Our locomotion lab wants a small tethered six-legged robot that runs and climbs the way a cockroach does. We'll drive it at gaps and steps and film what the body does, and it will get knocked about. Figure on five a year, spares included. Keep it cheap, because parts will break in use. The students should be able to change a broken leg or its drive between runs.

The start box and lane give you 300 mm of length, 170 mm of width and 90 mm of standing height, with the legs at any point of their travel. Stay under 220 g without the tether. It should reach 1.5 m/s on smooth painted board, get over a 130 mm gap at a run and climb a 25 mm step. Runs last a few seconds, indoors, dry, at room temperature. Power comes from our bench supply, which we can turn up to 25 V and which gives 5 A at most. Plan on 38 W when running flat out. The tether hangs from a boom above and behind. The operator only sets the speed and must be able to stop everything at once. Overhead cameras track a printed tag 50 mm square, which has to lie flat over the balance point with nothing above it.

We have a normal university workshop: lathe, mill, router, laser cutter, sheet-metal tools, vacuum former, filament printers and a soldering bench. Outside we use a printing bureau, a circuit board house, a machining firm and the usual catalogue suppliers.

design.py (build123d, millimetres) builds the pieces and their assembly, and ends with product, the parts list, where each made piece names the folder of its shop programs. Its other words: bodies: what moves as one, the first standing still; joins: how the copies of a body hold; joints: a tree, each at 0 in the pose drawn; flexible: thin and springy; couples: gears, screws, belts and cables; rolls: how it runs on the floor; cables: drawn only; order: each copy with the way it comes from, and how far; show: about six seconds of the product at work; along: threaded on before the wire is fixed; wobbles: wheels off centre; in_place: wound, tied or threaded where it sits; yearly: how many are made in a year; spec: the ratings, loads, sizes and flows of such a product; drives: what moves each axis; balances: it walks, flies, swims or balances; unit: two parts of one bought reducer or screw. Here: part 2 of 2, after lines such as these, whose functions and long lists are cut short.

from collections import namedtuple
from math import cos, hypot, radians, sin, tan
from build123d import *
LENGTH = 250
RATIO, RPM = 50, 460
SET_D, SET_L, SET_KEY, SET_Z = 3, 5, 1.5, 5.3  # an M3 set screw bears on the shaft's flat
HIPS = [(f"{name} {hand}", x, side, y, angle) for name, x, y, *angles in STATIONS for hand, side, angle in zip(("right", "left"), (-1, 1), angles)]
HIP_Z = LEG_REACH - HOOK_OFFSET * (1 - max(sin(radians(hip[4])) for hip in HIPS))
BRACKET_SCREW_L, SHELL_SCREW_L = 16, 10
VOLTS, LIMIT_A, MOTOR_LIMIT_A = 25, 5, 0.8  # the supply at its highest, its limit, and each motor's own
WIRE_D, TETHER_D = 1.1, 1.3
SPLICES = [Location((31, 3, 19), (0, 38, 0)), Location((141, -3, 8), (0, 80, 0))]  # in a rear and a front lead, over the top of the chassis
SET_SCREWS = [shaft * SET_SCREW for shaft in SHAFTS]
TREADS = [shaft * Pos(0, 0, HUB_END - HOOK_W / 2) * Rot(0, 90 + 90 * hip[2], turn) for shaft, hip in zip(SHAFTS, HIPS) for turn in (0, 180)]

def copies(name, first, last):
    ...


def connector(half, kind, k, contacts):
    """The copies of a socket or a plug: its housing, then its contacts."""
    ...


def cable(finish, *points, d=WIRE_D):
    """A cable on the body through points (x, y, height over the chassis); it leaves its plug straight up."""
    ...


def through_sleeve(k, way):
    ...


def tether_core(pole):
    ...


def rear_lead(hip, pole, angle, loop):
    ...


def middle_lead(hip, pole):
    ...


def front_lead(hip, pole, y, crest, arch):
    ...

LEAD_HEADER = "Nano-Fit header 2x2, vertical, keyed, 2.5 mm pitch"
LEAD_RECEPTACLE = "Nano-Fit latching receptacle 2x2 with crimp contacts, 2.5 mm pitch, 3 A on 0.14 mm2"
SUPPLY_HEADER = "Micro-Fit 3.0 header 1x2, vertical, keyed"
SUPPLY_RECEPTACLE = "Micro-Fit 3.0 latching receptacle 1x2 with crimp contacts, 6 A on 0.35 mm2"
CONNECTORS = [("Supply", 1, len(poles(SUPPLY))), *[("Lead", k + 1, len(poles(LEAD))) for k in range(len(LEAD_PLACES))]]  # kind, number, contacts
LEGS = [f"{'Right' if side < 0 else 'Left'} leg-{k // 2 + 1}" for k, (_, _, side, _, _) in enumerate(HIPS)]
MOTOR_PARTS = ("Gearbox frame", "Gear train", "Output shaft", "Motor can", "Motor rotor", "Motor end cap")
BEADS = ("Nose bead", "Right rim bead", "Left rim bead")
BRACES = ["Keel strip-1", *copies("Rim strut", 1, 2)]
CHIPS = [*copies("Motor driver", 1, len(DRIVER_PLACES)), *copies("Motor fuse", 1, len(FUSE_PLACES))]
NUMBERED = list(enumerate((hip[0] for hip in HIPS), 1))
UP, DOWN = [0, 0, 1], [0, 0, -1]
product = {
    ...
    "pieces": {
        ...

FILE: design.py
        "Shell screw": {"bought": f"ISO10642 M2x{SHELL_SCREW_L}"},
        "Nut": {"bought": "ISO10511 M2"},
        "Set screw": {"bought": f"ISO4026 M{SET_D}x{SET_L}"},
        "Hub nut": {"bought": f"ISO4035 M{SET_D}"},
        "Tread": {"bought": "friction tape 19 mm, rubberised cloth", "material": "rubber", "finish": "black rubber", "grams": 0.6},
        "Lead socket": {"bought": LEAD_HEADER, "material": "LCP, glass-filled", "finish": "black plastic", "grams": 0.35},
        "Lead socket contact": {"bought": LEAD_HEADER, "material": "brass", "finish": "tin", "grams": 0.05},
        "Lead plug": {"bought": LEAD_RECEPTACLE, "material": "PA66", "finish": "black plastic", "grams": 0.35},
        "Lead plug contact": {"bought": LEAD_RECEPTACLE, "material": "phosphor bronze", "finish": "tin", "grams": 0.07},
        "Supply socket": {"bought": SUPPLY_HEADER, "material": "LCP, glass-filled", "finish": "black plastic", "grams": 0.5},
        "Supply socket contact": {"bought": SUPPLY_HEADER, "material": "brass", "finish": "tin", "grams": 0.05},
        "Supply plug": {"bought": SUPPLY_RECEPTACLE, "material": "PA66", "finish": "black plastic", "grams": 0.3},
        "Supply plug contact": {"bought": SUPPLY_RECEPTACLE, "material": "phosphor bronze", "finish": "tin", "grams": 0.08},
        "Motor driver": {"bought": "DRV8871 brushed motor driver, 6.5 to 45 V, HSOP-8", "material": "epoxy", "finish": "black plastic", "grams": 0.08},
        "Motor fuse": {"bought": "resettable fuse PTC, surface mount 4.5 x 3.2 mm, holds 0.35 A, trips at 0.75 A, 30 V", "material": "epoxy", "finish": "#3d6b4a plastic", "grams": 0.05},
        "Splice sleeve": {"bought": "heat-shrink sleeve 3.2 mm", "material": "polyolefin", "finish": "black plastic", "grams": 0.05, "flexible": True},
        "Bundle tape": {"bought": "masking tape 15 mm", "material": "paper", "finish": "#d2bf8e plastic", "grams": 0.2, "flexible": True},
        "Spine tape": {"bought": "insulating tape 16 mm", "material": "PVC", "finish": "#efe49a plastic", "grams": 0.5, "flexible": True},
        "Cable tie": {"bought": "cable tie 2.5 x 100, nylon, 80 N", "material": "pa66", "finish": "natural white nylon", "grams": 0.3, "flexible": True},
        **{bead: {"bought": "hot-melt glue, EVA resin", "material": "EVA resin", "finish": "#dedacb plastic", "grams": grams} for bead, grams in zip(BEADS, (0.6, 0.2, 0.2))},
    },
    "bodies": {
        "body": ["Chassis-1"],
        **{f"{name} leg": [LEGS[k - 1], f"Output shaft-{k}", f"Hub nut-{k}", f"Set screw-{k}", *copies("Tread", 2 * k - 1, 2 * k)] for k, name in NUMBERED},
        **{f"{name} rotor": [f"Motor rotor-{k}"] for k, name in NUMBERED},
    },
    "joins": [
        # Treads, tapes, marker and board pad stick by their own adhesive or by double-sided tape
        *[[f"Tread-{k + 1}", LEGS[k // 2], "glue"] for k in range(len(TREADS))],
        *[[wall, other, "glue"] for wall in copies("Stand wall", 1, 2) for other in ("Stand foot-1", "Marker plate-1")],
        ["Stand foot-1", "Chassis-1", "glue"],
        ["Marker-1", "Marker plate-1", "glue"],
        *[[strip, "Shell-1", "glue"] for strip in BRACES],
        *[[f"{bead}-1", other, "glue"] for bead, strip in zip(BEADS, BRACES) for other in (strip, "Shell-1")],
        ["Board pad-1", "Chassis-1", "glue"], ["Power board-1", "Board pad-1", "glue"],
        *[[chip, "Power board-1", "solder"] for chip in CHIPS],
        *[[pin, "Power board-1", "solder"] for each in CONNECTORS for pin in connector("socket", *each)[1:]],
        *[[f"{kind} plug-{k}", f"{kind} socket-{k}", "snap"] for kind, k, _ in CONNECTORS],
        ["Bundle tape-1", "Lead plug-1", "glue"], ["Spine tape-1", "Chassis-1", "glue"], ["Cable tie-1", "Chassis-1", "tie"],
    ],
    "joints": [
        {"name": f"{name} {joint}", "type": "hinge", "on": "body", "moves": f"{name} {link}", "at": [x, side * y, HIP_Z], "axis": [0, 1, 0]}
        for joint, link in (("hip", "leg"), ("motor", "rotor")) for name, x, side, y, _ in HIPS
    ],
    "couples": [{"follows": f"{name} motor", "drive": f"{name} hip", "ratio": RATIO, "between": [f"Motor rotor-{k}", f"Output shaft-{k}"], "unit": True} for k, name in NUMBERED],
    # The peak is what the current limit allows. Free speed at the rated 12 V (about 1 m/s); runs of a few seconds at up to 25 V double it
    "drives": [{"joint": f"{name} hip", "by": [f"Motor can-{k}", f"Motor rotor-{k}"], "rated": 0.025, "peak": 0.1, "speed": RPM * 6, "brake": False} for k, name in NUMBERED],
    "balances": True,
    # The legs are no wheels: each takes two steps a turn and lifts its hip between 12 and 27 mm, so the body bounces and pitches.
    # The belly lies 11.3 mm under the hips at most; when the nose dips, the smooth shell is its skid.
    "rolls": {"along": [1, 0, 0], "wheels": [[f"{name} hip", *copies("Tread", 2 * k - 1, 2 * k)] for k, name in NUMBERED], "wobbles": True},
    # One rail: 7 to 25 V DC from the bench supply, limited to 5 A; about 1.5 A when running.
    # The limit guards tether and plug, and gives all six motors their peak torque at once (6 x 0.8 A).
    # The run button (10 A), which cuts all six motors when let go, lies in the plus lead on the bench,
    # in series with a timer relay (10 A) that ends every run after 5 s
    # The twin tether (0.35 mm2 a core) ends in the supply plug (6 A), which fits no other socket.
    # On the power board each motor has a driver (DRV8871, 6.5 to 45 V) that is wired to run forward and chops its current to 0.8 A, which is 0.1 N m.
    # A motor runs on 0.25 A for a few seconds; its resettable fuse (PTC, holds 0.35 A, trips at 0.75 A, 30 V) carries a run, a push or a climb.
    # The timer relay ends a lasting stall, or letting go of the run button does; from 13 V up the fuse may trip too, but perhaps not within 5 s.
    # The gears bear 0.25 N m. A hard strike at speed can pass that by the rotor's momentum, as the legs sit straight on the shafts:
    # the gearmotors are wear parts, and two screws free each.
    # Lead plugs 1 to 3 feed the rear, middle and front pair of motors, each motor by two wires of 0.14 mm2, of which the darker is minus.
    # Plus is soldered to a right motor's forward terminal and a left motor's rearward one, so that any lead plug in any lead socket drives forward.
    # There is no controller, brake, encoder or sensor, and no cable crosses a joint.
    "cables": [
        cable("#6a625a plastic", *tether_core(1), d=TETHER_D),
        cable("#4a4642 plastic", *tether_core(-1), d=TETHER_D),
        cable("#d98a4e plastic", *rear_lead(0, 1, 238, [(31, -2.2, 19), (24, -2.8, 11)])),
        cable("#8a4a34 plastic", *rear_lead(0, -1, 210, [(30, -3.4, 23), (23, -3.2, 16), (14, -2.2, 12)])),
        cable("#b0463c plastic", *rear_lead(1, 1, 335, [(30, 3.4, 25), (22, 2.8, 19), (14, 2.2, 13)])),
        cable("black plastic", *rear_lead(1, -1, 295, [*through_sleeve(0, -1), (23, 2.8, 10)])),
        cable("#cfcac0 plastic", *middle_lead(2, 1)),
        cable("#d9c469 plastic", *middle_lead(2, -1)),
        cable("#d9c469 plastic", *middle_lead(3, 1)),
        cable("#24493c plastic", *middle_lead(3, -1)),
        cable("#d9c469 plastic", *front_lead(4, 1, 2, 46, [(148, 1, 11), (166, -1, 19), (176, -2.4, 14)])),
        cable("black plastic", *front_lead(4, -1, -2, 46, [*through_sleeve(1, 1), (163, -2.4, 11)])),
        cable("#b0463c plastic", *front_lead(5, 1, 0.7, 40, [(147, 2.4, 7), (162, 2.4, 13)])),
        cable("black plastic", *front_lead(5, -1, -0.7, 40, [(148, -0.7, 17), (166, 3, 24), (177, 2.6, 17)])),
    ],
    "order": [
        {"put": ["Chassis-1"]},
        # Each motor is pushed into its bracket aside; the dowels then find the chassis, and the soles centre the pad.
        # The screws go a quarter turn past snug, about 50 N each, and the lock nuts keep them there
        *[step for k, name in NUMBERED for step in (
            {"group": f"{name} hip unit", "steps": [
                {"put": [f"Motor bracket-{k}"]},
                *[{"put": [nut], "from": [way, 0, 0], "travel": 8} for nut, way in zip(copies("Nut", 2 * k - 1, 2 * k), (-1, 1))],
                {"put": [f"{part}-{k}" for part in MOTOR_PARTS] + copies("Motor terminal", 2 * k - 1, 2 * k), "from": DOWN, "travel": 20}]},
            {"put": [f"Motor pad-{k}"], "from": UP, "travel": 10},
            {"put": [f"@{name} hip unit"], "from": UP, "travel": 20},
            {"put": copies("Bracket screw", 2 * k - 1, 2 * k), "from": DOWN, "travel": 25})],
        # The braces stand in their seats; the beads are laid from a glue gun
        {"group": "braced shell", "steps": [{"put": ["Shell-1"]}, {"put": BRACES, "from": UP, "travel": 25}, {"put": [f"{bead}-1" for bead in BEADS], "in_place": "poured"}]},
        {"put": ["@braced shell"], "from": DOWN, "travel": 45},
        {"put": copies("Nut", 13, 15), "from": UP, "travel": 20},
        {"put": copies("Shell screw", 1, 3), "from": DOWN, "travel": 25},
        *[step for k, name in NUMBERED for step in (
            {"group": f"taped {name} leg", "steps": [
                {"put": [LEGS[k - 1]]},
                {"put": copies("Tread", 2 * k - 1, 2 * k), "in_place": "wound"},
                {"put": [f"Hub nut-{k}"], "from": [0, -HIPS[k - 1][2], 0], "travel": 10}]},
            {"put": [f"@taped {name} leg"], "from": [0, HIPS[k - 1][2], 0], "travel": 10},
            {"put": [f"Set screw-{k}"], "from": list(Plane(SET_SCREWS[k - 1]).z_dir), "travel": 10})],  # with a drop of thread lock
        {"put": ["Stand foot-1"], "from": UP, "travel": 20},
        {"group": "board", "steps": [
            {"put": ["Power board-1"]},
            {"put": CHIPS, "from": UP, "travel": 15},
            *[{"put": connector("socket", *each), "from": UP, "travel": 15} for each in CONNECTORS],
            {"put": ["Board pad-1"], "from": DOWN, "travel": 10}]},
        {"put": ["@board"], "from": UP, "travel": 30},
        *[{"put": connector("plug", *each), "from": UP, "travel": 25} for each in CONNECTORS],
        {"put": copies("Splice sleeve", 1, len(SPLICES)), "in_place": "threaded"},
        {"put": ["Bundle tape-1", "Spine tape-1"], "in_place": "wound"},
        {"put": ["Cable tie-1"], "in_place": "tied"},
        {"put": copies("Stand wall", 1, 2), "from": UP, "travel": 40},
        {"put": ["Marker plate-1"], "from": UP, "travel": 10},
        {"put": ["Marker-1"], "from": UP, "travel": 10},
    ],
    "show": [{"move": {"roll": 600}, "seconds": 6, "steady": True}],
    "spec": {"size": [LENGTH, 160, 80], "grams": 195, "volts": VOLTS, "watts": 38},
}
